I want us to build a bone-anchored right leg for above-knee amputees: no socket, the leg hangs on an implant in the thigh bone, with a microprocessor-controlled knee. The customers are limb clinics that own the legs and repair them at their own cost, so a worn part must come out with ordinary tools. It's a premium product, about 200 a year. Wearers weigh up to 100 kg: take 1000 N standing and 1100 N on forefoot or heel, and plan for ISO 10328. The knee must bend at least 110 degrees, resist 80 Nm from straight to sitting, run 40 hours on a charge and not go slack as the battery runs down.

The bone matters most. If the foot catches, it must see no more than 20 Nm of twist. In a fall that folds the leg backwards, no more than 130 Nm of bending at the bone's end, even with full weight on the leg. The wearer must be able to reset it on the spot, and to put the leg on or off by hand in 20 seconds. Our reference patient has the bone's end 784 mm and the knee centre 478 mm above the sole, and a 24 cm foot. The bone has room for 22 mm across and 100 mm of length. Between implant and foot, stay within 100 mm wide and 120 mm deep for trousers, and under 4.5 kg in all. It goes out in rain and grit, down to -10 °C.

Clinics must be able to swap in their usual parts: four M6 on a 36 mm square, standard pyramids with at least 5 degrees of tilt each way, 30 and 34 mm tubes, and a 5.5 x 2.1 charger plug. We machine, grind, cut and bend sheet, weld and print in-house, and have suppliers for casting, forging, moulding, springs, heat treatment, coatings and boards. Nobody we use lays up structural carbon.

## Design

## What reaches the bone

Push-off is the hardest normal load: 1100 N about 120 mm ahead of the leg's axis is 132 Nm, and it runs through the whole chain from the foot to the implant. A fall bends the leg the other way, and a caught foot twists it. So the joint below the implant must carry 132 Nm in one direction, yield in the other, and yield separately in twist.

| Choice | Taken | Weighed | Why it loses |
|---|---|---|---|
| Overload | two resetting releases | one detent for all directions | held firm for 132 Nm, it would not let go at 20 Nm of twist |
| | | shear pins | the wearer is stranded and the clinic pays for each fall |
| Knee | hydraulic damper | motor drive | 80 Nm at 300°/s is 420 W; 40 h on a 10.8 Wh cell allows 0.27 W |
| Valves | geared rotary | solenoids | they draw current to hold a setting |
| Foot | leaf springs and rubber | hinged ankle | another bearing to wear and repair |

## Two releases under the implant

**Twist.** The jaw carrier turns in the housing between two needle thrust bearings. Two sprung rollers sit on 45° flanks of a hardened ring. At 345 N each and 16.75 mm radius they start to climb at 2 × 345 × 0.01675 = 11.6 Nm. Rising spring force and friction should bring the release to 15 Nm; two screws set it on the bench. The wearer turns the leg back until it clicks in again.

**Bend.** A leaf hinges 34 mm behind the axis and is latched in front by a plunger at 850 N, set to let go at 50 Nm about the hinge. Push-off presses the leaf onto its stop. Weight also helps to hold it: 1000 N × 34 mm adds 34 Nm. A cross force at the knee, 224 mm below the hinge, must then reach 84 / 0.224 = 375 N, which is 375 × 0.306 = 115 Nm at the bone's end. The leaf folds up to 60° and snaps shut by hand.

## Anchor and grip

The fixture is 20 mm across and 80 long. The abutment's stem is 14 mm with a 6.2 mm bore, a modulus of 259 mm³, so push-off gives 510 MPa. Titanium grade 5 yields at 828 MPa, or 214 Nm. The stem, which can be changed, is meant to bend before the fixture, which cannot.

Outside the body the abutment ends in a 16 mm square. Four jaws close on it and hook over its shoulder, wedged by a hand-turned collar with a 20° cone. Two turns at 2 mm pitch move each jaw 4 × tan 20° = 1.46 mm, which frees its 0.8 mm hook.

## A knee that only resists

The damper acts on a 25 mm crank behind the pivot. Set at 45°, the crank would reach dead centre at 133°, past the 125° stop. With the knee straight the arm is 16.5 mm: 80 Nm needs 4.85 kN, or 128 bar on the 22 mm bore. At 90° the arm is 19 mm and the pressure 110 bar. A relief valve opens at 170 bar, so the pins are sized for 6.46 kN. The lower pin spans the frame and is 12 mm, bored 6; the crank pin sits in a close fork and is 8 mm.

One rotary valve meters flexion, the other extension. Two opposed windows balance the side force on each rotor. Oil presses it endways with 17 MPa × 28 mm² = 480 N onto a ball thrust bearing. At a friction factor of 0.003 and 3.75 mm radius that takes 0.005 Nm; the gear motor is rated 0.035 Nm, and the rest is for seals. At 750°/s the full 104° takes 0.14 s. A sprung accumulator takes the rod's volume and the oil's growth from -10 to 85 °C.

## Tubes and alignment

Three standard pyramids tilt 7° each way. The 30 mm thigh tube with 2 mm walls has a modulus of 1,155 mm³, so push-off gives 114 MPa; the 34 mm shin tube sees 87 MPa. About 73 mm of thigh tube shows between its fittings, 38 of it clear of the adapter's spigot, which leaves length to cut for shorter patients.

## A foot from two leaves

The forefoot leaf tapers from 5 mm at its root to 2.4 at the toes. A 2 mm base spring runs back to the heel. Two rubber wedges take heel strike over 2 × 20 × 26 mm: 1100 N is 1.06 MPa. Without carbon, the leaves are spring steel, which costs mass.

## Making 200 a year

Moulds and casting dies would be spread over too few legs, except for the soft foot shell.

| Pieces | Material | Process and what it asks |
|---|---|---|
| Fixture, abutment and its screw, jaw carrier | titanium grade 5 | turned, then milled or broached |
| Jaws, twist ring, plungers, rollers, pins, rotors | stainless 420 | machined, hardened; working faces ground |
| Housing, leaf, knee head, frame | 7075-T6 | milled; corners to cutter radii |
| Front plate | 5052-H32 | laser-cut and bent |
| Pyramid plate, clamp, tube and ankle adapters | titanium grade 5 | turned; flats and slit milled |
| Tubes | 6061-T6 | drawn, bored for the bonds |
| Damper block | 6061-T6 | milled, reamed 0.03 over for hard anodising |
| Knee axle; piston rod | 100Cr6; 42CrMo4 | turned and ground; ground and chromed |
| Covers, board case | PA12 | powder printed; 2 mm cover walls |
| Foot leaves | spring steel | laser-cut; forefoot rolled, milled, hardened |
| Foot shell | EPDM | moulded round a last |

Bearings, lined bushes, seals, disc springs, gear motors, cell and standard screws are bought.

## Leads, assembly and repair

Board and cell sit in a gasketed case on the frame's front. Leads pass through slit grommets; those to the valve motors have slack, because the damper rocks about 7°. Shin tube and calf cover unplug at in-line connectors.

The connector, damper, knee head and foot are built as separate groups. The damper is pinned to the head first, then both go into the frame, followed by axle, lower pin, electronics, tubes and covers. Lined bushes, O-rings and valve cartridges can be replaced. The damper's two pins are held endways by clips and set in a removable retaining compound of at most 10 MPa, which takes up their play. The crank pin's 510 mm² then lets go at 5.1 kN, which a bench vice can press. Other pins set in retaining compound need more work to remove.

The glands take a common adjustable pin spanner with 3 mm pins, set 19 mm apart for the rod's and 9.5 mm for the valves'. Pins of 2 mm would have only 30% of the strength, and the barrel leaves no room for flats on the valves' glands. These have four holes each, so that short swings beside the barrel are enough.

## Check against the brief

| Target | Verdict |
|---|---|
| 1000 N standing, 1100 N on the foot, ISO 10328 | to be tested; fretting at the stem's seat is the main fatigue risk, and its life at 510 MPa per push-off must be worked out first, as must stem and forefoot leaf under the standard's proof and ultimate forces, which are well above 1100 N |
| Knee at least 110° | met, 125° |
| 80 Nm, straight to sitting | met by calculation, at most 128 bar up to 90° |
| 40 h per charge | not shown; 3 Ah allows 75 mA mean, but the board's 0.1 A, if drawn all the time, empties it in 30 h without the motors: the board must draw less or the cell grow |
| Not slack on a low battery | to be tested; the valves are set stiff first |
| Twist up to 20 Nm | to be tested; set at 15 Nm |
| Backward fall up to 130 Nm | missed high on the thigh, the rest to be tested; 115 Nm by calculation with the force at the knee, but over 130 if it strikes more than about 75 mm above the knee; the latch cannot be set lower, as 80 Nm at the knee under 1000 N already loads it with 80 - 34 = 46 of its 50 Nm, and its hold on stairs must be tested; the hinge must move up behind the collar instead, and the sum be redone for higher blows |
| Reset on the spot; on or off in 20 s | to be tested; no tools, two collar turns |
| Patient's heights, 24 cm foot | met: bone's end 784 mm, knee 478 mm, foot 58 + 181 = 239 mm |
| Bone room 22 × 100 mm | met, 20 × 80 |
| 100 × 120 mm under trousers | met, 90 × 104 |
| Under 4.5 kg | to be weighed; budget 3.5 kg, and the metal leaves and frame may bring it to about 4.0 |
| Rain, grit, -10 °C | to be tested; the connector's steel needle bearings and disc springs have no seals yet, and need them first |
| Standard fittings, at least 5° tilt | partly met: M6 on a 36 mm square, 30 and 34 mm tubes, 5.5 × 2.1 socket, 7°; but a clinic's own shin tube comes without the strain gauges on our bonded ankle adapter, and how the knee is controlled without them must be worked out |
| Repair with ordinary tools | partly met: covers, electronics and tubes (with their bonded adapters) come out; glands need an adjustable pin spanner, the damper's pins must be pressed out of their compound, and the damper must be refilled and bled; whether the clinics count this as ordinary work is still to be asked |
| Premium cost | not costed |

Trade-offs, of which I accept only the last two:

- Nothing releases sideways or in the push-off direction, and push-off itself puts 132 Nm on the anchor. There the stem is the only fuse: it starts to yield at 214 Nm but folds only at about 346, or later in bar above its minimum strength, which must be proved to spare the bone, or the connector needs a release that way too, which costs height.
- If power fails at once, the valves by themselves stay where they are, and an open one drops the wearer. A 0.47 F capacitor of low resistance on the main board therefore turns the flexion valve stiff. The turn takes 0.14 s; even 0.3 s at 1.06 A, for a stalled motor and the board, draws 0.32 C and lowers the capacitor by 0.7 V. It charges through 10 ohms, at 0.4 A, as its first surge would otherwise blow the cell's 3 A fuse; a second diode bypasses them when it discharges. Until it is full, about 20 s after the cell is plugged in, the flexion valve stays stiff. Like the board's other components it is not drawn, and it must be tested with the cell unplugged, on a low charge and at -10 °C.
- Past about 108° the crank's arm is too short to reach 80 Nm before the relief valve opens. At 125° it is 4.2 mm, and the relief valve limits resistance to about 27 Nm.
- With the knee pyramid tilted fully back, the tube adapter clears the damper by only about 1 mm at full bend.

## Bone and footing still unguarded

The model that follows has neither the hinge behind the collar nor a release in the push-off direction. The hinge, the latch's hold on stairs, the stem's proof, the forefoot leaf's strength, the connector's seals, the 40 h charge and the capacitor's test all hold up its release.

design.py (build123d, millimetres) builds the pieces and their assembly, and ends with product, the parts list, where each made piece names the folder of its shop programs. Its other words: bodies: what moves as one, the first standing still; joins: how the copies of a body hold; joints: a tree, each at 0 in the pose drawn; flexible: thin and springy; stops: copies that meet at the end of a range; loops: pins that close a linkage; followers: pushed along until they touch; springs: their two ends; cables: drawn only; order: each copy with the way it comes from, and how far; show: about six seconds of the product at work; stands: false if it is held, hung or bolted down; mounted: what a wall, door or bench holds; carries: the load of its use; yearly: how many are made in a year; spec: the ratings, loads, sizes and flows of such a product; drives: what moves each axis. Part 1 of 4:

FILE: design.py
"""Bone-anchored right above-knee leg: implant, overload connector, hydraulic microprocessor knee, shin and foot.

Pieces are drawn with z along the leg, the toes toward -y and the inner side toward +x.
"""
import math
from bisect import bisect
from functools import cache
from itertools import accumulate
from typing import NamedTuple

from build123d import *


RIGHT, LEFT, BACK, FRONT, UP, DOWN = (1, 0, 0), (-1, 0, 0), (0, 1, 0), (0, -1, 0), (0, 0, 1), (0, 0, -1)
SIDES = (1, -1)
QUARTERS = (0, 90, 180, 270)
COARSE = {2: 0.4, 2.5: 0.45, 3: 0.5, 4: 0.7, 5: 0.8, 6: 1, 8: 1.25}
PRESS = 0.03  # what a hole is reamed under the pin or bearing that is pressed into it
BOND = 0.03  # the play of a round seat that is set with retaining compound
POINT = 0.6  # height of a 118 degree drill point over its radius


def sin(angle):
    return math.sin(math.radians(angle))


def cos(angle):
    return math.cos(math.radians(angle))


def tan(angle):
    return math.tan(math.radians(angle))


class Bore(NamedTuple):
    """A hole: drilled to core_d and core_depth, then tapped or reamed to d and depth; mouth is its 90 degree chamfer."""

    kind: str
    at: tuple
    along: tuple
    d: float
    depth: float
    core_d: float
    core_depth: float
    mouth: float = 0
    pitch: float = 0
    flat: bool = False


def drilled(at, along, d, depth, mouth=0, flat=False):
    return Bore("drill", at, along, d, depth, d, depth, mouth, 0, flat)


def tapped(at, along, d, depth, pitch=None, core_depth=None, flat=False, mouth=None):
    pitch = pitch or COARSE[d]
    return Bore("tap", at, along, d, depth, round(d - pitch, 2), core_depth or depth + 2 * pitch, d + 0.4 if mouth is None else mouth, pitch, flat)


def reamed(at, along, d, depth, flat=False, mouth=None, under=0):
    core = round(d - 0.2, 1) if d <= 13 else round(4 * d - 1) / 4
    return Bore("ream", at, along, round(d - under, 2), depth, core, depth + 0.6, d + 0.8 if mouth is None else mouth, 0, flat)


LEAN, FLOOR_LIFT = 31, 13.7
FIXTURE_Z, CONNECTOR_Z, KNEE_Z, FOOT_TOP = 784, 708, 478, 102.5
THIGH_D, SHIN_D, TUBE_WALL, TUBE_PLAY = 30, 34, 2, 0.1

# ---- Implant, from the fixture's mouth; all of it lies in the thigh
# Under an overload the stem, which can be changed, bends before the fixture, which has grown into the bone.
# The bend release is set from the moment at the stem: with a cross force at the knee it lets go at 68 Nm there, and at 115 under 1000 N on the leg.
FIXTURE_D, FIXTURE_L = 20, 80
BONE_PITCH, BONE_TIP, SHALLOW, DEEP, THREAD_STEP, STEP_W = 1.75, 0.3, 0.3, 1.05, 33, 2
STEM_D, STEM_PRESS, SEAT_GRIP, SEAT_L = 14, 0.02, 9, 11  # so that it bears all of push-off
HEX_AF, HEX_FROM, HEX_TO, HEX_PILOT, CONE_Z = 11, 13, 19, 11.1, 20
IMPLANT_SCREW, FIXTURE_TAP, PASSAGE_D, PASSAGE_Z = 6, 42.5, 3.5, 45
HEX_R, CONE_END = HEX_AF / 2 / cos(30), CONE_Z + (HEX_PILOT - IMPLANT_SCREW) / 2
FLUTE_W, FLUTE_L = 2, 11
FIXTURE_HOLES = [drilled((FIXTURE_D / 2 * cos(25 * k), FIXTURE_D / 2 * sin(25 * k), 65 - 3 * BONE_PITCH * k), (-cos(25 * k), -sin(25 * k), 0), 2, FIXTURE_D + 1) for k in range(4)]
CENTRAL_Z, CENTRAL_L, CENTRAL_NOSE_D, CENTRAL_KEY = 35, 6, 4.6, 3
HEAD_D, HEAD_AF, HEAD_L, HEAD_Z, HEAD_LEAD = 20, 16, 22.5, 25, 2
ABUTMENT_IN, ABUTMENT_BORE = FIXTURE_Z - CONNECTOR_Z - HEAD_Z, 6.2
BOLT_AF, BOLT_HEAD, BOLT_L, BOLT_THREAD, BOLT_WAIST = 11, 7, 83, 14, 4.8

# ---- Connector, from the housing's underside: collar and grip
COLLAR_D, COLLAR_Z, COLLAR_BAND, COLLAR_TOP = 62, 20.5, 45, 54
COLLAR_THREAD, COLLAR_PITCH, COLLAR_TURNS = 48, 2, 2
FLUTES, FLUTE_R, FLUTE_DEEP, RIB_AT, RIB_H = 40, 3, 0.7, 238, 1.2
CONE_R, CONE_FROM, CONE_ANGLE = 22, 34, 20
CARRIER_Z, SLOT_Z, CARRIER_TOP, POST_D, SLOT_W = 19, 29, 51, 34, 12
JAW_W, JAW_OUT, JAW_LIP, JAW_CROWN, JAW_PLAY = 11.97, 20, 0.8, 14, 0.04
JAW_HEEL, JAW_HEEL_Z = 21.4, 34.2  # the jaw's rounded back bears on the cone over 11 of its height
TAIL_FROM, TAIL_TO, TAIL_W, TAIL_Z = 16, 18.5, 3.8, 24.5
POCKET_FROM, POCKET_TO, POCKET_W, POCKET_Z = 14.5, 18.2, 6.5, 24.2
JAW_TRAVEL = COLLAR_PITCH * COLLAR_TURNS * tan(CONE_ANGLE)
JAW_SPRING_FROM, JAW_SPRING_Z = POCKET_FROM - math.sqrt((POCKET_W / 2) ** 2 - 1.5**2), 25.9
CAP_D, CAP_T, CAP_SCREW_R, CAP_BORE, CAP_MOUTH = 40, 3, 14.4, 20.5, 22
CAP_SPOTS = [(CAP_SCREW_R * cos(a + 45), CAP_SCREW_R * sin(a + 45)) for a in QUARTERS]
CAP_HOLES = [drilled((x, y, CARRIER_TOP + CAP_T), DOWN, 3.4, CAP_T + 0.5, mouth=6.72) for x, y in CAP_SPOTS]
CAP_FUNNEL = [drilled((0, 0, CARRIER_TOP + CAP_T), DOWN, CAP_BORE, 0, mouth=CAP_MOUTH)]
CARRIER_HOLES = [tapped((x, y, CARRIER_TOP), DOWN, 3, 6.5) for x, y in CAP_SPOTS]
CROWN_BORE, CROWN_SCREW_R, CROWN_SCREWS = CAP_D + 0.6, 23.8, 6
PILOT_TOP = CARRIER_TOP - COLLAR_PITCH * COLLAR_TURNS  # the collar's pilot centres the crown, and meets the cap when the grip is open
CROWN_SPOTS = [(CROWN_SCREW_R * cos(a), CROWN_SCREW_R * sin(a)) for k in range(CROWN_SCREWS) for a in [RIB_AT + 180 / FLUTES + (k + 0.5) * 360 / CROWN_SCREWS]]
CROWN_HOLES = [drilled((x, y, COLLAR_TOP), DOWN, 2.7, COLLAR_TOP - COLLAR_BAND + 0.5, mouth=5.6) for x, y in CROWN_SPOTS]
COLLAR_HOLES = [tapped((x, y, COLLAR_BAND), DOWN, 2.5, 6) for x, y in CROWN_SPOTS]

# ---- Twist release: 15 Nm from two greased rollers at 345 N on 45 degree flanks
HOUSING_H, HOUSING_W, HOUSING_FRONT, HOUSING_BACK, HOUSING_BORE = 18, 54, -39, 43, 33
RING_D, RACE_D, RACE_H, RACE_SINK = 30, 47, 4, 3  # two standard needle thrust bearings, AXK 3047 with washers, carry weight and bending
SPINDLE_AF, SPINDLE_END, RING_L, NUT_THREAD, NUT_D, NUT_T, BUSH_L = 21, 2, 19.8, 20, 41, 4, 11.8
SPINDLE_FILLET, CARRIER_BORE, CARRIER_FLOOR, DRAIN_D = 1.5, 13.5, 12, 5  # the nut bends the spindle, which is solid but for a drain and has a round thread relief
RING_Z, NUT_Z = CARRIER_Z - RING_L, RACE_SINK - RACE_H
TWIST_Z, TWIST_TRAVEL, FLANK, NOTCH_ROOT, NOTCH_L = 9, 1.25, 45, 2, 14
ROLLER_D, ROLLER_L, TRUNNION_D, TRUNNION_L, TRUNNION_SEAT = 6, 4, 2.4, 2, 2.5
ROLLER_R = RING_D / 2 + ROLLER_D / 2 - TWIST_TRAVEL
TWIST_DISC, TWIST_BORE, PLUNGER_FROM, PLUNGER_TO = 12.5, 9, 15.2, 25.2
TWIST_STACK, TWIST_SCREW, TWIST_SCREW_L, TWIST_THREAD_L, TWIST_HEAD = 8, 14, 10, 5.5, 12
NUT_HOLES = [drilled((15 * s, 0, NUT_Z - NUT_T), UP, 4, 2) for s in SIDES]
BUSH_HOLES = [drilled((0, HOUSING_BORE / 2 * s, TWIST_Z), (0, -s, 0), TWIST_BORE + 0.2, 5) for s in SIDES]

# ---- Bend release: 50 Nm about its hinge, from a plunger plated with nickel and PTFE at 850 N, whose 50 degree ramp bears on a roller; 25 Nm snap it shut again
BEND_RANGE, LEAF_H, LEAF_FRONT, BULGE_D = 60, 25, -38.4, 60
HINGE, STOP_PIN, CHEEK_PIN, GUARD_PIN = (34, -6), (-26, -6.5), (-29.9, -38.5), (40.5, -17)
BULGE = [(0, 0), (BULGE_D / 2, 0), (BULGE_D / 2, -12, 20), (HOUSING_W / 2 - 0.5, -22), (0, -22)]
PIN_D, PIN_L, CHEEK_R, FORK_W, FORK_PLAY = 6, 48, 5.5, 28, 0.15
FORK_FRONT, FORK_BACK, RECESSES = -30.5, 26, [(RACE_D + 2, NUT_Z - 0.5), (NUT_D + 3.5, NUT_Z - NUT_T - 0.5)]
CATCH, CATCH_D, CATCH_ROLLER_D, LUG_R, LUG_GAP = (-35, -21), 4, 7.5, 4, 15
LATCH_D, LATCH_DISC = 14.29, 14  # the disc springs grow as they flatten: a bore of 9/16 inch
LATCH_Z, LATCH_FRONT, LATCH_BACK, LATCH_TRAVEL, LATCH_OVER = -15, -33.5, -10, 1.4, 0.2
RAMP, RAMP_L, LEAD, LATCH_NOSE_R = 50, 0.5, 2, 1.5
LATCH_STACK, LATCH_SCREW, LATCH_SCREW_L, PRELOAD_KEY = 21.4, 16, 12, 5
PLATE_T, PLATE_SLOPE, PLATE_BEND_Z, PLATE_END_Z, PLATE_SCREW_X, PLATE_CORNER = 4, 14, -25, -44, 21.5, 3
FOUR_HOLE = [(18 * a, 18 * b) for a in SIDES for b in SIDES]  # standard four-hole face: M6 on a 36 square
# No pin runs between the cheeks' screws: with the front plate off, a key reaches the pyramid's front set screw
CROSS_PINS = (HINGE, STOP_PIN, GUARD_PIN)
HOUSING_HOLES = [
    *(reamed((0, y, TWIST_Z), way, TWIST_BORE, abs(y) - 14, mouth=0) for y, way in ((HOUSING_FRONT, BACK), (HOUSING_BACK, FRONT))),
    *(tapped((0, y, TWIST_Z), way, TWIST_SCREW, abs(y) - PLUNGER_TO - TWIST_STACK + 2, 1, abs(y) - PLUNGER_TO + 0.2) for y, way in ((HOUSING_FRONT, BACK), (HOUSING_BACK, FRONT))),
    *(tapped((PLATE_SCREW_X * s, HOUSING_FRONT, TWIST_Z), BACK, 4, 9.5) for s in SIDES),
    reamed((FORK_W / 2, *HINGE), LEFT, PIN_D, FORK_W + 1),
    reamed((FORK_W / 2, *CATCH), LEFT, CATCH_D + BOND, FORK_W + 1),
]
PLATE_HOLES = [drilled((PLATE_SCREW_X * s, HOUSING_FRONT - PLATE_T, TWIST_Z), BACK, 4.5, PLATE_T + 0.5, mouth=8.96) for s in SIDES]
PLATE_PORT = [drilled((0, HOUSING_FRONT - PLATE_T, TWIST_Z), BACK, TWIST_HEAD + 0.3, PLATE_T + 0.5)]
LEAF_HOLES = [
    *(reamed((HOUSING_W / 2, *spot), LEFT, PIN_D, HOUSING_W + 1, mouth=8.96) for spot in CROSS_PINS),
    *(drilled((-HOUSING_W / 2, *spot), RIGHT, PIN_D, 0, mouth=8.96) for spot in CROSS_PINS),
    *(tapped((HOUSING_W / 2 * s, *CHEEK_PIN), (-s, 0, 0), 4, 9.5, mouth=8.96) for s in SIDES),
    reamed((0, FORK_BACK, LATCH_Z), FRONT, LATCH_D, FORK_BACK - FORK_FRONT + 1, mouth=0),
    tapped((0, FORK_BACK, LATCH_Z), FRONT, LATCH_SCREW, 17, 1.5),
    *(tapped((x, y, -LEAF_H), UP, 6, 11) for x, y in FOUR_HOLE),
    *(drilled((17 * s, 0, -LEAF_H), UP, 14, 16.5, flat=True) for s in SIDES),
]

# ---- Standard pyramid and receiver, from the root of the boss
DOME_R, DOME_D, BOSS_D, BOSS_H, BOSS_AF, BOSS_FLANK = 22, 36, 19, 10.5, 17.5, 14
DOME_CENTRE = -math.sqrt(DOME_R**2 - (BOSS_D / 2) ** 2)
DOME_H = -DOME_CENTRE - math.sqrt(DOME_R**2 - (DOME_D / 2) ** 2)
RECEIVER_D, RECEIVER_BORE, RECEIVER_RIM, RECEIVER_TOP = 39, 26, -4, 9
SET_SCREW_L, SET_TIP_Z, SET_TURNS, ALIGNMENT = 12, 5.5, 3, 7
SET_TIP_R = BOSS_AF / 2 - (BOSS_H - SET_TIP_Z) * tan(BOSS_FLANK)
SET_OUT_R, SET_OUT_Z = SET_TIP_R + SET_SCREW_L * cos(BOSS_FLANK), SET_TIP_Z - SET_SCREW_L * sin(BOSS_FLANK)
RECEIVER_HOLES = [tapped((SET_OUT_R * cos(a), SET_OUT_R * sin(a), SET_OUT_Z), (-cos(BOSS_FLANK) * cos(a), -cos(BOSS_FLANK) * sin(a), sin(BOSS_FLANK)), 8, 10.5, core_depth=12.5, mouth=0) for a in QUARTERS]
ROOT_R, ROOT_Z = 3, 1  # each flank runs out in a round relief
ROOT_X = BOSS_AF / 2 - (BOSS_H - ROOT_Z) * tan(BOSS_FLANK) + ROOT_R / cos(BOSS_FLANK)
PILOT_D, PILOT_L, CLOCK_PIN, CLOCK_PIN_L, CLOCK_Y, BOLT_GRIP = 14, 3, 3, 6, -11, 8.5  # a pilot centres a loose pyramid, a dowel clocks it and a bolt holds it from below
PYRAMID_HOLES = [tapped((0, 0, -DOME_H - PILOT_L), UP, 8, 10.5), drilled((0, CLOCK_Y, -DOME_H), UP, CLOCK_PIN + 0.05, CLOCK_PIN_L / 2)]
PYRAMID_PLATE_W, PYRAMID_PLATE_T, PYRAMID_PLATE_R = 52, 5, 8
PYRAMID_PLATE_HOLES = [drilled((x, y, -DOME_H), DOWN, 6.6, PYRAMID_PLATE_T + 0.5, mouth=13.44) for x, y in FOUR_HOLE]


def pyramid_seat(top, below):
    """The holes for a pyramid on the face at height top: pilot, bolt, dowel, and the way in for the bolt from the height below."""
    return [
        reamed((0, 0, top), DOWN, PILOT_D, PILOT_L + 0.2, flat=True), drilled((0, 0, top - PILOT_L), DOWN, 8.5, BOLT_GRIP),
        reamed((0, CLOCK_Y, top), DOWN, CLOCK_PIN, CLOCK_PIN_L / 2 + 0.3, under=PRESS), drilled((0, 0, below), UP, 13.5, top - BOLT_GRIP - below, flat=True),
    ]


# ---- Thigh and shin fittings, each from the root of its pyramid
CLAMP_L, CLAMP_SEAT, CLAMP_BAND, CLAMP_D, CLAMP_NECK = 47, 15.5, 24, 36, 34
CLAMP_LUG_D, CLAMP_LUG_W, CLAMP_LUG_L, CLAMP_SCREW_Y = 56, 17, 14, 22
SLIT_W, SLIT_SAW, SLIT_END_D, SLIT_END_Z = 1.5, 50, 4, 21  # one slit, along the load, which ends in a round hole at the back
SLIT_CENTRE = (CLAMP_LUG_D / 2 + 6, 39)
SLIT_END = drilled((0, CLAMP_NECK / 2, SLIT_END_Z), FRONT, SLIT_END_D, 3.5)
CLAMP_HOLES = [
    drilled((CLAMP_LUG_W / 2, CLAMP_SCREW_Y, CLAMP_L - CLAMP_LUG_L / 2), LEFT, 5.5, CLAMP_LUG_W / 2, flat=True),
    drilled((CLAMP_LUG_W / 2 + 4, CLAMP_SCREW_Y, CLAMP_L - CLAMP_LUG_L / 2), LEFT, 9, 4, flat=True),
    tapped((0, CLAMP_SCREW_Y, CLAMP_L - CLAMP_LUG_L / 2), LEFT, 5, CLAMP_LUG_W / 2 + 2, mouth=0),
]
ADAPTER_L, ADAPTER_D, BOND_L, BOND_GAP = 41, 32, 35, 0.2  # both tubes are bored to size, which leaves 0.1 of epoxy all round each spigot
SPIGOT_FILLET, SPIGOT_BORE, SPIGOT_MOUTH, SPIGOT_TAPER_L = 1, 19, 23, 28  # the thigh's spigot is thickest at its rounded root, which the tube's chamfer clears
ANKLE_D, ANKLE_BODY, ANKLE_L, SLEEVE_D, SEAL_GAP = 39, 29, 57, 38, 2.1
NECK_D, NECK_FROM, NECK_TO, NECK_RUN, NECK_FILLET, LEAD_HOLE_D = 30, 33, 53, 3.5, 4, 3
HOLLOW_D, HOLLOW_Z, HOLLOW_L = 33, 12, 13
GAUGE_Z, SLEEVE_GAP = (NECK_FROM + NECK_TO) / 2, 0.25  # the sleeve is glued at its top only and takes no load past the gauges
ANKLE_HOLES = [drilled((NECK_D / 2 * s, 0, GAUGE_Z), (-s, 0, 0), LEAD_HOLE_D, 3.5) for s in SIDES]  # on the neutral axis of walking

# ---- Knee head and frame, from the pivot; under the covers
KNEE_RANGE, CRANK_R, CRANK_ANGLE = 125, 25, 45  # the crank would reach dead centre at 133 degrees
CRANK = (CRANK_R * cos(CRANK_ANGLE), CRANK_R * sin(CRANK_ANGLE))
KNEE_HEAD_W, KNEE_HEAD_TOP, KNEE_HEAD_BACK, EAR_R, HUB_R, NOSE_R, ROD_SLOT_W, ROD_SLOT_Y = 35, 25, 30.5, 7, 11, 30, 12.2, 10
AXLE_D, AXLE_L, BEARING_D, BEARING_L, PIVOT_D, PIVOT_BUSH_D = 12, 57.6, 16, 10, 8, 10
CLIP_D, CLIP_T, CLIP_ROOT, CLIP_GAP, CLIP_GROOVE, CLIP_LAND = 12, 0.7, 6, 5.26, 0.8, 1.2  # standard retaining washers, DIN 6799 size 6, on both ends of the crank pin
DAMPER_PIN_D, DAMPER_PIN_BORE = 12, 6  # the lower pin spans the whole channel, so it is thicker than the crank pin, and hollow
CIRCLIP_T, CIRCLIP_ROOT, CIRCLIP_GROOVE, CIRCLIP_LAND = 1, 11.5, 1.1, 1.4  # standard circlips, DIN 471 12x1, on both ends of the lower pin
CIRCLIP_BACK, CIRCLIP_LUG, CIRCLIP_HOLE, CIRCLIP_GAP = 1.8, 3.3, 1.7, 1.2
CRANK_SPAN, REBATE_FROM, REBATE_R = 32.6, 10, 6.5  # the crank pin's clips lie in rebates of the head, clear of the frame
AXLE_BORE, AXLE_SCREW_X, AXLE_SPOT = 5, -11.5, 2  # the set screw's cone point finds a spot in the axle, which places it both ways
HOLDER_D, HOLDER_SINK, MAGNET_D, MAGNET_L, MAGNET_X = 9, 1, 6, 2.5, 31  # a brass holder keeps the magnet's field out of the steel axle
CHANNEL_W, FRAME_W, BOSS_W, FRAME_FRONT, FRAME_WALL = 38, 47, 58, -21, 4
LEDGE_Z, LEDGE_FRONT, CHANNEL_END, TUBE_SEAT, FRAME_END = -11.4, -27, -194, -204, -259
PAD_W, PAD_L, PAD_T, PAD_Y = 24, 5.5, 3, -22  # the pad lies in a pocket of the head, which seats on the ledge after one degree
FRAME_CLAMP_D, FRAME_LUG_W, FRAME_LUG_Y, FRAME_SLIT, FRAME_SLIT_L = 40.4, 18, 31, 3, 54
FRAME_SIDE = [(-15, 15, 15), (15, 15, 15), (15, -42, 30), (27, -85, 30), (27, -165, 30), (21, -195, 30), (21, -222, 9), (FRAME_LUG_Y, -236, 4), (FRAME_LUG_Y, FRAME_END), (FRAME_FRONT, FRAME_END), (FRAME_FRONT, -30, 9), (LEDGE_FRONT, -22, 3), (LEDGE_FRONT, LEDGE_Z), (-15, LEDGE_Z)]
BOSS_END, FORK_LEAD, WINDOW_Y, WINDOW_W, WINDOW_Z = -18, 0.8, 2, 32, (-64, -162)
LEAD_Z = (7, -31)
LOWER_PIVOT, PINCH = (5, -176), (23.5, -248)
STOP_Z, STOP_H, STOP_W, STOP_SCREW_X = -23, 12, 34, 11
EAR_SCREW, WING_SCREW, CALF_SCREW = (-19, -14.7), (8, -50), (21, -160)
SENSOR_SPOTS = [(0, 12 * s) for s in SIDES]
SENSOR_W, SENSOR_T, SENSOR_CHIP, SENSOR_GAP, SENSOR_PAD_X = 16, 1, 1.75, 0.8, -5.6  # about 90 mT at the chip's die
SENSOR_BACK, SENSOR_WALL, SENSOR_EAR = MAGNET_X + SENSOR_GAP + SENSOR_CHIP + SENSOR_T, 1.2, 1.5
BOARD_W, BOARD_L, BOARD_T, BOARD_Z, BOARD_LIFT = 36, 56, 1.6, -146, 2.5
BOARD_SPOTS = [(14.5 * a, 16 * b) for a in SIDES for b in SIDES]
BOARD_RIB_T, BOARD_RIB_L, CHANNEL_R = 7, 44, 8.5  # the front wall is thicker behind the board, whose screws end in blind holes
WEB_T, WEB_Z = 2, (-34, -176)  # and thinner along its middle
CASE_EAR_X, CASE_EAR_R, FRAME_EAR_L, FRAME_EAR_T = 25.5, 3.5, 10, 6
CASE_SPOTS = [(x * s, z) for s in SIDES for x, z in ((16.5, -41), (16.5, -97), (CASE_EAR_X, BOARD_Z), (16.5, -196))]  # at most 56 apart, and all outside the seal
# The plugs pass the bare holes; the slit grommets go round the leads afterwards.
GROMMET_SPOTS, GROMMET_D, LEAD_D = [*((13.5 * s, -109) for s in SIDES), *((11 * k, -183.5) for k in (1, 0, -1))], 8, 1.8
TOP_SOCKETS, BOTTOM_SOCKETS = {"charge": -12.4, "cell": -2.65, "buzz": 5.6, "angle": 12.5}, {"flexion": -11, "gauges": 0, "extension": 11}
VIBRATOR, BEEPER = (3.5, -113), (-12.3, 3.6)
CASE_Z, TRAY_Z, TRAY_W, TRAY_H, CASE_WALL, CASE_FLANGE = (-35, -201), (-102, -191), 41, 9.2, 1.5, 3.2
GASKET_T, GASKET_SET, CASE_STOP_D = 3, 2, 6  # closed-cell foam, squeezed by a third until a stop round each screw meets the frame
CELL_D, CELL_L, CELL_Z = 18.6, 67.6, -74
CELL_PAD, CELL_PAD_SET = (6, 50, 1.5), 1.1
CELL_ROOF = CELL_D + 2 * CELL_PAD_SET  # the cell lies between two foam strips
KNEE_HEAD_HOLES = [
    reamed((KNEE_HEAD_W / 2, 0, 0), LEFT, AXLE_D, KNEE_HEAD_W + 1),
    reamed((CRANK_SPAN / 2, *CRANK), LEFT, PIVOT_D, KNEE_HEAD_W + 1),
    drilled((KNEE_HEAD_W / 2, -16, 12), LEFT, 13, KNEE_HEAD_W + 1, flat=True),
    *pyramid_seat(KNEE_HEAD_TOP, -HUB_R),
]
AXLE_SCREW_HOLES = [drilled((AXLE_SCREW_X, -NOSE_R, 0), BACK, 6.6, 13, flat=True), tapped((AXLE_SCREW_X, -NOSE_R, 0), BACK, 6, NOSE_R - 3, core_depth=NOSE_R - 1, mouth=0)]
FRAME_HOLES = [
    reamed((BOSS_W / 2, 0, 0), LEFT, BEARING_D, BOSS_W + 1, under=PRESS),
    drilled((-BOSS_W / 2, 0, 0), RIGHT, BEARING_D - PRESS, 0, mouth=BEARING_D + 0.8),
    reamed((FRAME_W / 2, *LOWER_PIVOT), LEFT, DAMPER_PIN_D, FRAME_W + 1),
    *(tapped((BOSS_W / 2 * s, *EAR_SCREW), (-s, 0, 0), 3, 7) for s in SIDES),
    *(tapped((FRAME_W / 2 * s, *spot), (-s, 0, 0), 3, 6) for s in SIDES for spot in (WING_SCREW, CALF_SCREW)),
    *(tapped((BOSS_W / 2, *spot), LEFT, 2, 5.5) for spot in SENSOR_SPOTS),
    *(tapped((x, FRAME_FRONT, BOARD_Z + z), BACK, 2.5, 4.6, core_depth=5.4) for x, z in BOARD_SPOTS),
    *(tapped((x, FRAME_FRONT, z), BACK, 3, FRAME_EAR_T + 1.5) for x, z in CASE_SPOTS),
    *(drilled((x, FRAME_FRONT, z), BACK, GROMMET_D, 5) for x, z in GROMMET_SPOTS),
    *(tapped((STOP_SCREW_X * s, LEDGE_FRONT, STOP_Z + 3), BACK, 3, 11.5, mouth=0) for s in SIDES),
    drilled((FRAME_LUG_W / 2 + 6, *PINCH), LEFT, 9.5, 6, flat=True),
    drilled((FRAME_LUG_W / 2, *PINCH), LEFT, 5.5, FRAME_LUG_W / 2, flat=True),
    tapped((0, *PINCH), LEFT, 5, FRAME_LUG_W / 2 + 2, mouth=0),
]
STOP_HOLES = [drilled((STOP_SCREW_X * s, -HUB_R, STOP_Z + 3), FRONT, 3.4, 7, mouth=7.5) for s in SIDES]

# ---- Damper, from its lower pivot with z along the rod
# 80 Nm at the knee is 128 bar straight, 110 at 90 degrees and 160 at 105; the relief valve opens at 170.
DAMPER_L = math.dist(LOWER_PIVOT, CRANK)
DAMPER_TILT = math.degrees(math.atan2(CRANK[0] - LOWER_PIVOT[0], CRANK[1] - LOWER_PIVOT[1]))


def stroke_at(knee):
    return DAMPER_L - math.dist(LOWER_PIVOT, (CRANK_R * cos(CRANK_ANGLE - knee), CRANK_R * sin(CRANK_ANGLE - knee)))


BLOCK_W, BLOCK_BACK, BLOCK_TOP, BARREL_R, BARREL_Z, BARREL_BACK, EYE_R, EYE_W = 37, 32, 130, 14, 18, 13.5, 10, 22
EYE_BUSH_D, EYE_BUSH_L, EYE_SPACER_D = 14, 8, 18  # a standard lined bush is pressed flush into each end of the eye
CYLINDER_D, CYLINDER_FLOOR, PISTON_Z, PISTON_L, ROD_D, ROD_THREAD = 22, 24, 103, 10, 8, 6
SEAL_GROOVE, PISTON_PLAY, GUIDE_Z, PISTON_SEAL_Z = 2.65, 0.16, 0.8, 4.5
GUIDE_T, GUIDE_L, ROD_BUSH_L = 1.55, 2.5, 6  # the piston runs on a standard guide ring and the rod in a lined bush, so that neither rubs on aluminium
# The cylinder, the gland's seat, the valves' bores and the accumulator's are hard anodised
HARD_COAT = 0.03  # what the coat takes off a diameter, and what these bores are reamed over
GLAND_THREAD, GLAND_Z, GLAND_D, GLAND_FLANGE = 25, 115, 27.4, 3
GLAND_SEAT_D, GLAND_SEAT_Z, CORE_Z = 23, 111.4, 120  # the upper port opens into this seat, wider than the piston's ring and below the gland's
ROD_EYE_R, ROD_EYE_L, ROD_EYE_W = 7, 14, 12
ROD_L, ROD_ENDS = DAMPER_L - ROD_EYE_L - PISTON_Z - PISTON_L, (10, 8)
# A valve, from the block's underside. Two opposed windows, each with a tapered groove, face two flutes: the oil pushes the rotor neither way aside.
VALVE_X, VALVE_Y, VALVE_Z, VALVE_D, VALVE_L, VALVE_BORE = 9, 21.5, 33, 6, 23.4, 3.5
METER_D, METER_Z, OUTLET_D, OUTLET_R, OUTLET_TOP = 2.5, 18.8, 3, 3.8, 20.6
TAPER_END, TAPER_OFFSET, TAPER_Z, TAPER_TOOL = 70, 0.8, 18.5, 6  # the groove meters from 46 to 92 degrees, where the valve is shut
VALVE_THREAD, CHAMBER_D, CHAMBER_TOP, VALVE_GLAND_L, VALVE_FLANGE_D, VALVE_FLANGE = 14, 13, 15.4, 9, 15.5, 1.8
BOSS_SEAL_D, BOSS_SEAL_L = 14.29, 1.6  # the gland's ring lies in its thread relief, in a mouth of 9/16 inch
STEM_END, VALVE_STEM, SMALL_GROOVE = 1, 5, 1.3  # both of the gland's seals see only the accumulator's 1 to 4 bar
THRUST_D, THRUST_H = 10, 4  # the oil presses a rotor onto its ball bearing with up to 480 N
WING_D, WING_W, WING_T, STOP_D, STOP_R, STOP_L = 11, 4, 1.2, 2, 4.9, 6  # the rotor's wings meet a pin at both ends of its travel, where the controller finds its zero
WING_Z, WING_ANGLE = VALVE_GLAND_L + THRUST_H, math.degrees(math.asin((WING_W + STOP_D) / 2 / STOP_R))
VALVE_RANGE = 180 - 2 * WING_ANGLE
PORT_Z, CHECK_Z, RISER_D, RISER_MEET = (58.4, 113.6), 63, 3.5, 83
STORE_X, STORE_D, STORE_FLOOR, STORE_PISTON_L, STORE_THREAD, STORE_PLUG_L = -3.5, 14, 68, 8, 16, 4
BLOCK_BEVEL, STORE_PLUG_Z, STORE_CORE_Z = 8.5, 121, 117  # the bevel and the sunk plug clear the tube adapter at full flexion, however the pyramid is set
WAIST_Z = 70  # above the check valves the accumulator's side is no wider than the barrel
STORE_PLAY = 0.2  # acetal grows five times as much as the block: 0.12 of it is left at 85 C
STORE_Z, STORE_TRAVEL = 72, 23  # the rod takes 14 of the travel; the rest, both ways, is for oil from -10 to 85 C
PORT_D, PORT_PLUG, CHECK_D, CHECK_PLUG = 3.3, (4, 4), 5, (6, 6.5)  # standard ball expander plugs, each on the step of its bore
CHECK_BALL, CHECK_SEAT_D, CHECK_DEPTH, BLEED_DEPTH = 4, 3, 13, 7.5
CHECK_BALL_X = BLOCK_W / 2 - CHECK_DEPTH - (CHECK_D - CHECK_SEAT_D) / 2 * POINT + math.sqrt(CHECK_BALL**2 - CHECK_SEAT_D**2) / 2
BLEED_BALL_Z = BLOCK_TOP - BLEED_DEPTH - (4.2 - PORT_D) / 2 * POINT + math.sqrt(CHECK_BALL**2 - PORT_D**2) / 2
RELIEF_Z, RELIEF_BALL, RELIEF_SEAT_D, RELIEF_DEPTH, GRUB_L = 53, 3, 1.4, 17.5, 4
RELIEF_BALL_Y = BLOCK_BACK - RELIEF_DEPTH - 4.2 / 2 * POINT + RELIEF_BALL / 2 * math.hypot(1, POINT)
MOTOR_PLATE_W, MOTOR_PLATE_T, MOTOR_L, MOTOR_SCREWS, MOTOR_SINK = 15, 5, 30, 9, 3.7  # standard 12 mm gear motor: two M1.6 holes, 9 apart
MOTOR_SPOTS, HOOD_FLANGE, HOOD_WALL, HOOD_L = [(0, VALVE_Y + 5 * s) for s in SIDES], 2, 1.2, 32.5
SHAFT_D, SHAFT_FLAT, SHAFT_L, ROTOR_SLOT = 3, 1, 9.3, 3.5
PORT_ANGLE, PORT_R = math.degrees(math.atan2(VALVE_X, VALVE_Y)), 33
BLOCK_HOLES = [
    reamed((0, 0, BLOCK_TOP), DOWN, CYLINDER_D, BLOCK_TOP - CYLINDER_FLOOR - 0.6, flat=True, mouth=0, under=-HARD_COAT),
    tapped((0, 0, BLOCK_TOP), DOWN, GLAND_THREAD, 8.5, 1, core_depth=BLOCK_TOP - CORE_Z, flat=True),
    reamed((STORE_X, VALVE_Y, BLOCK_TOP), DOWN, STORE_D, BLOCK_TOP - STORE_FLOOR, flat=True, mouth=0, under=-HARD_COAT),
    tapped((STORE_X, VALVE_Y, BLOCK_TOP), DOWN, STORE_THREAD, BLOCK_TOP - STORE_PLUG_Z + 2, 1, core_depth=BLOCK_TOP - STORE_CORE_Z, flat=True),
    reamed((EYE_W / 2, 0, 0), LEFT, EYE_BUSH_D, EYE_W + 1),
]
GLAND_SEAT = drilled((0, 0, BLOCK_TOP), DOWN, GLAND_SEAT_D + HARD_COAT, BLOCK_TOP - GLAND_SEAT_Z, flat=True)
# Each ring enters its bore over a cone of 30 degrees that starts wider than the ring: (where it starts, its diameter there)
SEAL_LEAD, SEAL_LEAD_L = 30, 1.2
SEAL_LEADS = [((0, 0, CORE_Z), GLAND_THREAD - 1), ((0, 0, GLAND_SEAT_Z), GLAND_SEAT.d), ((STORE_X, VALVE_Y, STORE_CORE_Z), STORE_THREAD - 1)]
MOTOR_PLATE_HOLES = [
    *(drilled((*spot, VALVE_Z), DOWN, 2.7, MOTOR_PLATE_T + 0.5) for spot in MOTOR_SPOTS),
    *(drilled((VALVE_X * s, VALVE_Y, VALVE_Z), DOWN, 4.1, MOTOR_PLATE_T + 0.5, flat=True) for s in SIDES),
    *(drilled((VALVE_X * s, VALVE_Y + MOTOR_SCREWS / 2 * k, VALVE_Z), DOWN, d, depth, flat=True) for s in SIDES for k in SIDES for d, depth in ((3.3, MOTOR_SINK), (1.8, MOTOR_PLATE_T + 0.5))),
]
# Oil ways. Flexion: lower port, left valve and its chamber, middle gallery, right check, upper port; extension the other way round.
VALVE_BORES = [hole for s in SIDES for spot in [(VALVE_X * s, VALVE_Y, VALVE_Z)] for hole in (
    reamed(spot, UP, CHAMBER_D, CHAMBER_TOP - 0.6, flat=True, mouth=0), tapped(spot, UP, VALVE_THREAD, 7.5, 1, flat=True, mouth=0),
    reamed(spot, UP, BOSS_SEAL_D, BOSS_SEAL_L, flat=True, mouth=BOSS_SEAL_D + 0.3), reamed(spot, UP, VALVE_D, VALVE_L + 0.2, flat=True, mouth=0, under=-HARD_COAT),
)]
OUTLETS = [drilled((VALVE_X * s, VALVE_Y + OUTLET_R * k, VALVE_Z + CHAMBER_TOP), UP, OUTLET_D, OUTLET_TOP - CHAMBER_TOP) for s in SIDES for k in SIDES]
STOP_SEATS = [reamed(((VALVE_X + STOP_R) * s, VALVE_Y, VALVE_Z + CHAMBER_TOP), UP, STOP_D, WING_Z + 0.2 + STOP_L - CHAMBER_TOP, mouth=0, under=0.02) for s in SIDES]
RISERS = [drilled((VALVE_X * s, VALVE_Y, VALVE_Z + VALVE_L), UP, RISER_D, top - VALVE_Z - VALVE_L) for s, top in ((-1, CHECK_Z), (1, RISER_MEET + 1))]
BLEED_WAY = [tapped((VALVE_X, VALVE_Y, BLOCK_TOP), DOWN, 5, 6, core_depth=BLEED_DEPTH), drilled((VALVE_X, VALVE_Y, BLOCK_TOP - BLEED_DEPTH), DOWN, PORT_D, BLOCK_TOP - BLEED_DEPTH - RISER_MEET)]
GALLERY = drilled((0, VALVE_Y, STORE_FLOOR), DOWN, 6.5, STORE_FLOOR - VALVE_Z - WING_Z + 1, flat=True)
RELIEF_WAY = [tapped((0, BLOCK_BACK, RELIEF_Z), FRONT, 5, GRUB_L + 2, core_depth=RELIEF_DEPTH), drilled((0, BLOCK_BACK - RELIEF_DEPTH, RELIEF_Z), FRONT, RELIEF_SEAT_D, 5)]
CHECK_MOUTHS = [((BLOCK_W / 2 * s, VALVE_Y, CHECK_Z), (-s, 0, 0)) for s in SIDES]
PORT_MOUTHS = [((PORT_R * sin(PORT_ANGLE) * s, PORT_R * cos(PORT_ANGLE), z), (-sin(PORT_ANGLE) * s, -cos(PORT_ANGLE), 0)) for s, z in zip((-1, 1), PORT_Z)]
CHECK_WAYS = [drilled(*mouth, *size) for mouth in CHECK_MOUTHS for size in (CHECK_PLUG, (CHECK_D, CHECK_DEPTH), (CHECK_SEAT_D, BLOCK_W / 2 - 2))]
PORTS = [drilled(*mouth, *size) for mouth in PORT_MOUTHS for size in (PORT_PLUG, (PORT_D, PORT_R - 10))]
MOTOR_TAPS = [tapped((*spot, VALVE_Z), UP, 2.5, 6.5) for spot in MOTOR_SPOTS]
JIG_WAYS = [*OUTLETS, *STOP_SEATS, *RISERS, *BLEED_WAY, *RELIEF_WAY, *CHECK_WAYS, *PORTS, *MOTOR_TAPS]

# ---- Knee covers, from the pivot. Rows: height, half width, front, back, widest line, fullness in front and behind
COVER_ROWS = [
    (-263, 29, -29, 38, 3, 2.4, 2.4), (-251, 30.5, -31, 39, 4, 2.4, 2.4), (-215, 35, -36, 42, 6, 2.4, 2.4), (-179, 40, -41, 48, 8, 2.4, 2.4),
    (-143, 44, -45, 54, 10, 2.4, 2.4), (-122, 45, -46, 56, 11, 2.4, 2.5), (-93, 42.5, -47, 57, 10, 2.5, 2.7), (-64, 40, -47, 56, 8, 2.7, 3),
    (-36, 36, -46, 52, 4, 3.1, 3.5), (-20, 36.5, -45.5, 52, 4, 3.4, 4), (-8, 39, -45, 52, 4, 3.6, 4), (8, 40, -44, 52, 6, 3.4, 4),
    (16, 39.5, -42, 52, 6, 3, 4), (22, 36, -38, 52, 6, 2.7, 4), (26, 29, -32, 52, 6, 2.5, 4), (28, 23, -26, 52, 6, 2.4, 4),
]
COVER_WALL, SEAM = 2, 0.4
HEM_Z = COVER_ROWS[0][0]
SHIELD_SEAM = [(-60, -37), (-38.5, -37), (-21, -60, 60), (-6, -80, 60), (13, -110, 40), (0, -270)]
SCALLOP_R, SCALLOP_Z = 70, -42  # the shield's top edge dips between two horns
FACET_AT, FACET_TURN, FACET_TILT = (26, -40.3, 8), 50, 4  # a facet on each side of the kneecap, whose creases run together downward
EAR_CAP, EAR_CAP_D, EAR_CAP_X, EAR_CAP_EDGE = (4, 1.5), 34, 40.5, 1.5
CALF_SEAM = [(8, -102), (24, -58)]
KNEE_COVER_EDGE = [(20, -42, 20), (17, -22, 12), (23, -12, 12), (23, 20.5, 7), (-8, 20.5, 20), (-30, 28.5)]
CALF_EDGE = [(40, -62, 30), (70, -80)]
SHIELD_SPOTS = [(x * s, y, z) for s in SIDES for x, y, z in ((33, 13.5, -128), (28.5, 8.5, -188))]
PORT_SEAT, PORT_HEIGHT, LAMP_X = (39.5, 42.5), -200, 11
LINE_PLUGS, LINE_PLUG_D, LINE_PLUG_L = [(0, 0, -252), (-17, 27, -199)], 6, 18  # the shin tube and the calf cover unplug here

# ---- Foot. Rows: distance ahead of the leg, outer side, inner side, sole, top, widest line, fullness below and above
FOOT_ROWS = [
    (-58, -6, 6, 8, 112, 12, 2.5, 5), (-56, -12, 12, 5, 112, 12, 2.5, 5), (-50, -20, 20, 2, 112, 12, 2.6, 5), (-38, -27, 27, 0, 112, 12, 2.6, 5),
    (-20, -30, 30, 0, 116, 12, 2.6, 5.5), (0, -31, 31, 1, 120, 12, 2.6, 6), (18, -31, 31, 3, 116, 12, 2.6, 4.8), (34, -30, 31, 4, 98, 12, 2.6, 3.2),
    (50, -30, 31, 4, 73, 12, 2.6, 2.6), (72, -32, 33, 3, 54, 12, 2.6, 2.2), (100, -36, 37, 1, 40, 12, 2.6, 1.9), (120, -39, 39, 0, 32, 12, 2.6, 1.9),
    (138, -38, 36, 1, 26, 12, 2.6, 2), (150, -31, 32, 2, 22, 12, 2.6, 2.1), (160, -19, 27, 4, 18, 12, 2.6, 2.2), (165, -6, 20, 8, 15, 12, 2.2, 2.2),
]
# Toes: root and its radius, tip and its radius
TOES = [((19, -112, 17), 12, (19, -170, 12), 11), ((2, -112, 22), 9.5, (1, -172, 9), 7.7), ((-11, -112, 19), 9, (-11.5, -167, 8.5), 7.2), ((-21, -112, 15), 8.5, (-22.5, -160, 8), 6.7), ((-27, -112, 11), 7.5, (-32.5, -149, 7.5), 6.4)]
SHELL_TOP, SHELL_SLOPE, SHELL_WALL, INSOLE_Z, NAIL_DEEP = 80, 6, 2.5, 7, 0.5
TOE_POCKET, HEEL_POCKET, HEEL_LEDGE, TOE_CORNER = -136, 37, 3, 12
SOLE_RIBS, SOLE_RIB_W, SOLE_RIB_PITCH = 17, 2.4, 4.5
# The forefoot leaf tapers, so that push-off stresses it evenly: 1100 N give 670 MPa on the middle of its flat and 750 on its very tip
FLEX_AT, FOOT_FLEX = -30, [-5, 8]
KEEL_Z, KEEL_SLOPE, KEEL_T, KEEL_W, KEEL_R, KEEL_BACK, KEEL_TIP = 76, 30, 5, 46, 60, 28, -146
ROOT_END, BALL_T, TOE_T, TOE_SLIT_W, TOE_SLIT_Y = -24, 3, 2.4, 4, -128
HEEL_T, HEEL_W, HEEL_FRONT, HEEL_TIP, HEEL_CORNER, ARCH_W, ARCH_Y = 2, 40, -137, 47, 9, 30, (-92, -8)
TOE_Z = INSOLE_Z + HEEL_T

ANKLE_BOLTS, LEAF_BOLTS = [(12.5 * s, 17) for s in SIDES], [(12 * s, -131) for s in SIDES]  # all four where the leaf is hardly bent
WEDGE_TOP, WEDGE_BASE, WEDGE_T = (-14, 9), (14, 40), 20
ARCH_TOP, ARCH_BASE = (-56, -34), (-52, -28)
FOOT_BLOCK = [(21, FOOT_TOP, 7), (25.5, 97, 16), (28.5, 87, 12), (25, 76), (25, 60)]
KEEL = Plane((0, 0, KEEL_Z), RIGHT, (0, -sin(KEEL_SLOPE), cos(KEEL_SLOPE)))
FOOT_SEAT = pyramid_seat(FOOT_TOP, FOOT_BLOCK[-1][1])
FOOT_BLOCK_HOLES = [tapped(tuple(KEEL.from_local_coords((*spot, 0))), tuple(KEEL.z_dir), 8, 13) for spot in ANKLE_BOLTS]
KEEL_HOLES = [drilled(tuple(KEEL.from_local_coords((*spot, -KEEL_T))), tuple(KEEL.z_dir), 9, KEEL_T + 0.5) for spot in ANKLE_BOLTS]
TOE_HOLES = [drilled((*spot, TOE_Z), UP, 4.3, KEEL_T + 0.5) for spot in LEAF_BOLTS]

# ---- Coil springs: wire, outside, active coils, free and fitted length
CHECK_SPRING_X = CHECK_BALL_X + math.sqrt((CHECK_BALL / 2) ** 2 - 1.6**2)
RELIEF_SPRING_Y = RELIEF_BALL_Y + math.sqrt((RELIEF_BALL / 2) ** 2 - 1.25**2)
COILS = {
    "Jaw spring": (0.3, 3, 6, 8.5, TAIL_FROM - JAW_SPRING_FROM),
    "Extension spring": (1.6, 20, 12, 95, PISTON_Z - CYLINDER_FLOOR),
    "Accumulator spring": (1.2, 13, 9.5, 56, STORE_PLUG_Z - STORE_Z - STORE_PISTON_L),
    "Check spring": (0.3, 3.8, 6, 6.5, BLOCK_W / 2 - CHECK_PLUG[1] - CHECK_SPRING_X),
    "Relief spring": (0.7, 3.9, 8, 15.6, BLOCK_BACK - GRUB_L - RELIEF_SPRING_Y),
}


# ---- Shapes that many pieces use
def outline(points, plane=Plane.XY):
    """A flat face through corners (u, v), or (u, v, radius) where a corner is rounded."""
    corners, ends = [Vector(*p[:2]) for p in points], []
    for k, p in enumerate(points):
        here, before, after = corners[k], corners[k - 1], corners[(k + 1) % len(points)]
        if len(p) < 3:
            ends.append((here, None, here))
            continue
        a, b = (before - here).normalized(), (after - here).normalized()
        half = a.get_angle(b) / 2
        ends.append((here + a * p[2] / tan(half), here + (a + b).normalized() * p[2] * (1 / sin(half) - 1), here + b * p[2] / tan(half)))
    edges = []
    for (start, middle, end), following in zip(ends, ends[1:] + ends[:1]):
        if middle is not None:
            edges.append(Edge.make_three_point_arc(start, middle, end))
        if (following[0] - end).length > 1e-5:
            edges.append(Edge.make_line(end, following[0]))
    face = Face(Wire(edges))
    return plane * (face if face.normal_at().Z > 0 else -face)


def half_section(points):
    """The half section (radius, height) of a turned piece."""
    return outline(points, Plane.XZ)


def side_view(points):
    """An outline (y, z) in the leg's middle plane."""
    return outline(points, Plane.YZ)


def facing(at, way, across=None):
    return Location(Plane(at, x_dir=across, z_dir=way))


def hole_shape(bore):
    """What the tools of one hole take away."""
    r, core = bore.d / 2, bore.core_d / 2
    points = [(0, -1), (max(r, bore.mouth / 2), -1)]
    if bore.mouth:
        points += [(bore.mouth / 2, 0), (r, bore.mouth / 2 - r)]
    if not bore.depth:
        points += [(0, bore.mouth / 2 - r)]
    else:
        points += [(r, bore.depth)] + ([(core, bore.depth), (core, bore.core_depth)] if core < r else [])
        points += [(0, bore.core_depth + (0 if bore.flat else core * POINT))]
    return facing(bore.at, bore.along) * Solid.revolve(half_section(points), 360, Axis.Z)


def drill(bores):
    for bore in bores:
        add(hole_shape(bore), mode=Mode.SUBTRACT)


def hexagon(across, height):
    return outline([(across / 2 / cos(30) * cos(a), across / 2 / cos(30) * sin(a)) for a in range(0, 360, 60)], Plane.XY.offset(height))


def ring_face(outer, inner, height):
    return Face(Wire.make_circle(outer / 2, Plane.XY.offset(height)), [inner.outer_wire()])


def groove(r, root, z, width):
    """The four corners of a groove in a half section, from z upward."""
    return [(r, z), (root, z), (root, z + width), (r, z + width)]


def key_socket(across, top, depth, way=-1):
    """A broached hexagon with its drilled pilot, sunk from the height top."""
    drill([drilled((0, 0, top), (0, 0, way), round(across + 0.1, 1), depth + 0.8)])
    extrude(hexagon(across, top), depth * way, mode=Mode.SUBTRACT)


def section(plane, left, right, low, high, mid, n_low, n_high, count=48):
    """A smooth closed outline, widest at mid; n is 2 for an ellipse and 6 for nearly square."""
    fine = []
    for angle in range(361):
        u, v = sin(angle), -cos(angle)
        n, reach = (n_high, high - mid) if v > 0 else (n_low, mid - low)
        r = (abs(u) ** n + abs(v) ** n) ** (-1 / n)
        fine.append(Vector((left + right) / 2 + (right - left) / 2 * r * u, mid + reach * r * v))
    legs = [b - a for a, b in zip(fine, fine[1:])]
    run = [0, *accumulate(b.length + (right - left) * a.get_angle(b) / 300 for a, b in zip([legs[-1], *legs], legs))]
    spots = [(bisect(run, s := run[-1] * k / count) - 1, s) for k in range(count)]
    points = [fine[i] + legs[i] * ((s - run[i]) / (run[i + 1] - run[i])) for i, s in spots]
    return plane * Wire([Edge.make_spline(points, periodic=True, parameters=list(range(count + 1)))])


def even(rows, count):
    """Rows at even steps, on curves that pass through the given ones and never overshoot them."""
    steps = [math.hypot(b[0] - a[0], max(abs(v - u) for u, v in zip(a[1:5], b[1:5]))) for a, b in zip(rows, rows[1:])]
    rates = [[(v - u) / h for u, v in zip(a, b)] for a, b, h in zip(rows, rows[1:], steps)]
    slopes = [rates[0], *([2 * p * q / (p + q) if p * q > 0 else 0 for p, q in zip(a, b)] for a, b in zip(rates, rates[1:])), rates[-1]]
    for i in range(count):
        s, k = i * sum(steps) / (count - 1), 0
        while k < len(steps) - 1 and s > steps[k]:
            s, k = s - steps[k], k + 1
        t, h = s / steps[k], steps[k]
        yield [(1 + 2 * t) * (1 - t) ** 2 * a + t * (1 - t) ** 2 * h * p + t * t * (3 - 2 * t) * b + t * t * (t - 1) * h * q for a, b, p, q in zip(rows[k], rows[k + 1], slopes[k], slopes[k + 1])]


def inset(rows, wall):
    """The rows of the room inside a wall."""
    near = [(rows[max(k - 1, 0)], rows[min(k + 1, len(rows) - 1)]) for k in range(len(rows))]
    return [(r[0], *(r[i] + (wall if i % 2 else -wall) * math.hypot(1, (b[i] - a[i]) / (b[0] - a[0])) for i in range(1, 5)), *r[5:]) for r, (a, b) in zip(rows, near)]


def sculpted(rows, plane, count):
    return Solid.make_loft([section(plane.offset(r[0]), *r[1:]) for r in even(rows, count)])


# ---- Implant
def bone_groove(depth, start, turns):
    """One solid for each turn of the bone thread's groove."""
    root, flank = FIXTURE_D / 2 - depth, (depth + 0.1) * tan(30)
    form = half_section([(root, -BONE_TIP / 2), (FIXTURE_D / 2 + 0.1, -BONE_TIP / 2 - flank), (FIXTURE_D / 2 + 0.1, BONE_TIP / 2 + flank), (root, BONE_TIP / 2)])
    turn = Solid.sweep(form, Wire([Edge.make_helix(BONE_PITCH, BONE_PITCH, root)]), is_frenet=True)
    return [Pos(0, 0, start + BONE_PITCH * k) * turn for k in range(turns)]


def fixture_section():
    r, seat, passage = FIXTURE_D / 2, STEM_D / 2, PASSAGE_D / 2
    return half_section([
        (seat + 0.3, 0), (r - 0.7, 0), (r, 0.7), *groove(r, r - DEEP - 0.1, THREAD_STEP, STEP_W), (r, FIXTURE_L - 3), (r - 1.3, FIXTURE_L),
        (passage + 0.6, FIXTURE_L), (passage, FIXTURE_L - 0.6 / tan(30)), (passage, PASSAGE_Z + (2.5 - passage) * POINT), (2.5, PASSAGE_Z), (2.5, FIXTURE_TAP),
        (IMPLANT_SCREW / 2, FIXTURE_TAP), (IMPLANT_SCREW / 2, CONE_END), (HEX_PILOT / 2, CONE_Z), (HEX_PILOT / 2, HEX_FROM), (seat - 0.4, HEX_FROM), (seat - 0.4, SEAT_L + 0.4), (seat, SEAT_L), (seat, 0.3),
    ])


def make_fixture():
    with BuildPart() as fixture:
        revolve(fixture_section(), Axis.Z)
        extrude(hexagon(HEX_AF, HEX_FROM), HEX_TO - HEX_FROM, mode=Mode.SUBTRACT)
        relief = THREAD_STEP + STEP_W / 2
        shallow_turns = math.ceil(relief / BONE_PITCH) + 1
        add(bone_groove(SHALLOW, relief - shallow_turns * BONE_PITCH, shallow_turns), mode=Mode.SUBTRACT, clean=False)
        add(bone_groove(DEEP, relief, math.ceil((FIXTURE_L - relief) / BONE_PITCH) + 1), mode=Mode.SUBTRACT, clean=False)
        with Locations((0, 0, FIXTURE_L)):
            Box(FLUTE_W, 2 * FIXTURE_D, 2 * FLUTE_L, mode=Mode.SUBTRACT)
        drill(FIXTURE_HOLES)
    return fixture.part


def make_central_screw():
    r, nose = IMPLANT_SCREW / 2, CENTRAL_NOSE_D / 2
    seat = PASSAGE_Z - CENTRAL_Z + (2.5 - nose) * POINT
    with BuildPart() as screw:
        revolve(half_section([(0, 0), (r - 0.6, 0), (r, 0.6), (r, CENTRAL_L - 0.7), (nose, CENTRAL_L), (nose, seat), (nose - 1, seat + POINT), (0, seat + POINT)]), Axis.Z)
        key_socket(CENTRAL_KEY, 0, 3, way=1)
    return screw.part


def abutment_section():
    r, stem, bore, nose, z = HEAD_D / 2, (STEM_D + STEM_PRESS) / 2, ABUTMENT_BORE / 2, HEX_PILOT / 2 - 0.1, ABUTMENT_IN
    shoulder, corner = HEAD_L + HEAD_AF / 2, round(HEX_R, 1)
    return half_section([
        (bore, 0), (r - HEAD_LEAD, 0), (r, HEAD_LEAD), (r, shoulder - r), (stem, shoulder - stem, 4), (stem, z + SEAT_GRIP), (corner, z + SEAT_L), (corner, z + HEX_TO - 0.7), (nose, z + HEX_TO),
        (nose, z + CONE_Z + 0.1), (nose - 1, z + CONE_Z + 1.1), (bore, z + CONE_Z + 1.1),
    ])


def make_abutment():
    z = ABUTMENT_IN
    with BuildPart() as abutment:
        revolve(abutment_section(), Axis.Z)
        with BuildSketch():
            Circle(HEAD_D)
            Rectangle(HEAD_AF, HEAD_AF, mode=Mode.SUBTRACT)
        extrude(amount=HEAD_L + 1, mode=Mode.SUBTRACT)
        extrude(ring_face(HEAD_D, hexagon(HEX_AF - 0.06, z + HEX_FROM - 0.3), z + HEX_FROM - 0.3), HEX_TO - HEX_FROM + 1, mode=Mode.SUBTRACT)
    return abutment.part


def abutment_screw_section():
    r, head, waist = IMPLANT_SCREW / 2, 6.3, BOLT_WAIST / 2
    return half_section([
        (0, -BOLT_HEAD), (head - 0.9, -BOLT_HEAD), (head, 0.9 - BOLT_HEAD), (head, 0), (r, 0), (r, 10), (waist, 13), (waist, BOLT_L - BOLT_THREAD - 2),
        (r, BOLT_L - BOLT_THREAD), (r, BOLT_L - 0.6), (r - 0.6, BOLT_L), (0, BOLT_L),
    ])


def make_abutment_screw():
    with BuildPart() as screw:
        revolve(abutment_screw_section(), Axis.Z)
        extrude(ring_face(HEAD_D, hexagon(BOLT_AF, -BOLT_HEAD), -BOLT_HEAD), BOLT_HEAD, mode=Mode.SUBTRACT)
    return screw.part


# ---- Connector
def cone_radius(z):
    return CONE_R - (z - CONE_FROM) * tan(CONE_ANGLE)


def flute_angles():
    """Two flutes are left out on each side, for the ribs."""
    return [RIB_AT + 360 / FLUTES * k for k in range(FLUTES) if k % (FLUTES // 2) > 1]


def band_angles():
    """The first and the last flute of each band between the ribs."""
    angles = flute_angles()
    return [(half[0], half[-1]) for half in (angles[: len(angles) // 2], angles[len(angles) // 2 :])]


def collar_section(top=PILOT_TOP):
    r, thread, pilot = COLLAR_D / 2, COLLAR_THREAD / 2, CROWN_BORE / 2 - 0.04
    return half_section([
        (thread + 0.3, COLLAR_Z), (r - 0.5, COLLAR_Z), (r + RIB_H, COLLAR_Z + 0.5 + RIB_H), (r + RIB_H, COLLAR_BAND - 0.8 - RIB_H), (r - 0.8, COLLAR_BAND),
        (pilot, COLLAR_BAND), (pilot, top), (cone_radius(top), top), (CONE_R, CONE_FROM), (thread + 0.3, CONE_FROM), (thread + 0.3, CONE_FROM - 4), (thread, CONE_FROM - 4), (thread, COLLAR_Z + 0.3),
    ])


def make_collar():
    r = COLLAR_D / 2
    with BuildPart() as collar:
        revolve(collar_section(), Axis.Z)
        with BuildSketch(Plane.XY.offset(COLLAR_Z)):
            with Locations(*[Rot(0, 0, a) * Pos(r - FLUTE_DEEP + FLUTE_R, 0) for a in flute_angles()]):
                Circle(FLUTE_R)
            for first, last in band_angles():
                SlotArc(Edge.make_circle(r + FLUTE_R, Plane.XY.rotated((0, 0, first)), 0, last - first), 2 * FLUTE_R)
        extrude(amount=COLLAR_BAND - COLLAR_Z, mode=Mode.SUBTRACT)
        drill(COLLAR_HOLES)
    return collar.part


def crown_section():
    r, bore = COLLAR_D / 2, CROWN_BORE / 2
    return half_section([
        (bore + 0.3, COLLAR_BAND), (r - 1.1, COLLAR_BAND), (r - 0.8, COLLAR_BAND + 0.3), (r - 1.4, COLLAR_TOP - 2.6, 3), (r - 4, COLLAR_TOP),
        (bore + 0.3, COLLAR_TOP), (bore, COLLAR_TOP - 0.3), (bore, COLLAR_BAND + 0.3),
    ])


def make_collar_crown():
    """A smooth ring on the collar, which shields the jaws and the cap's edge from clothing."""
    with BuildPart() as crown:
        revolve(crown_section(), Axis.Z)
        drill(CROWN_HOLES)
    return crown.part
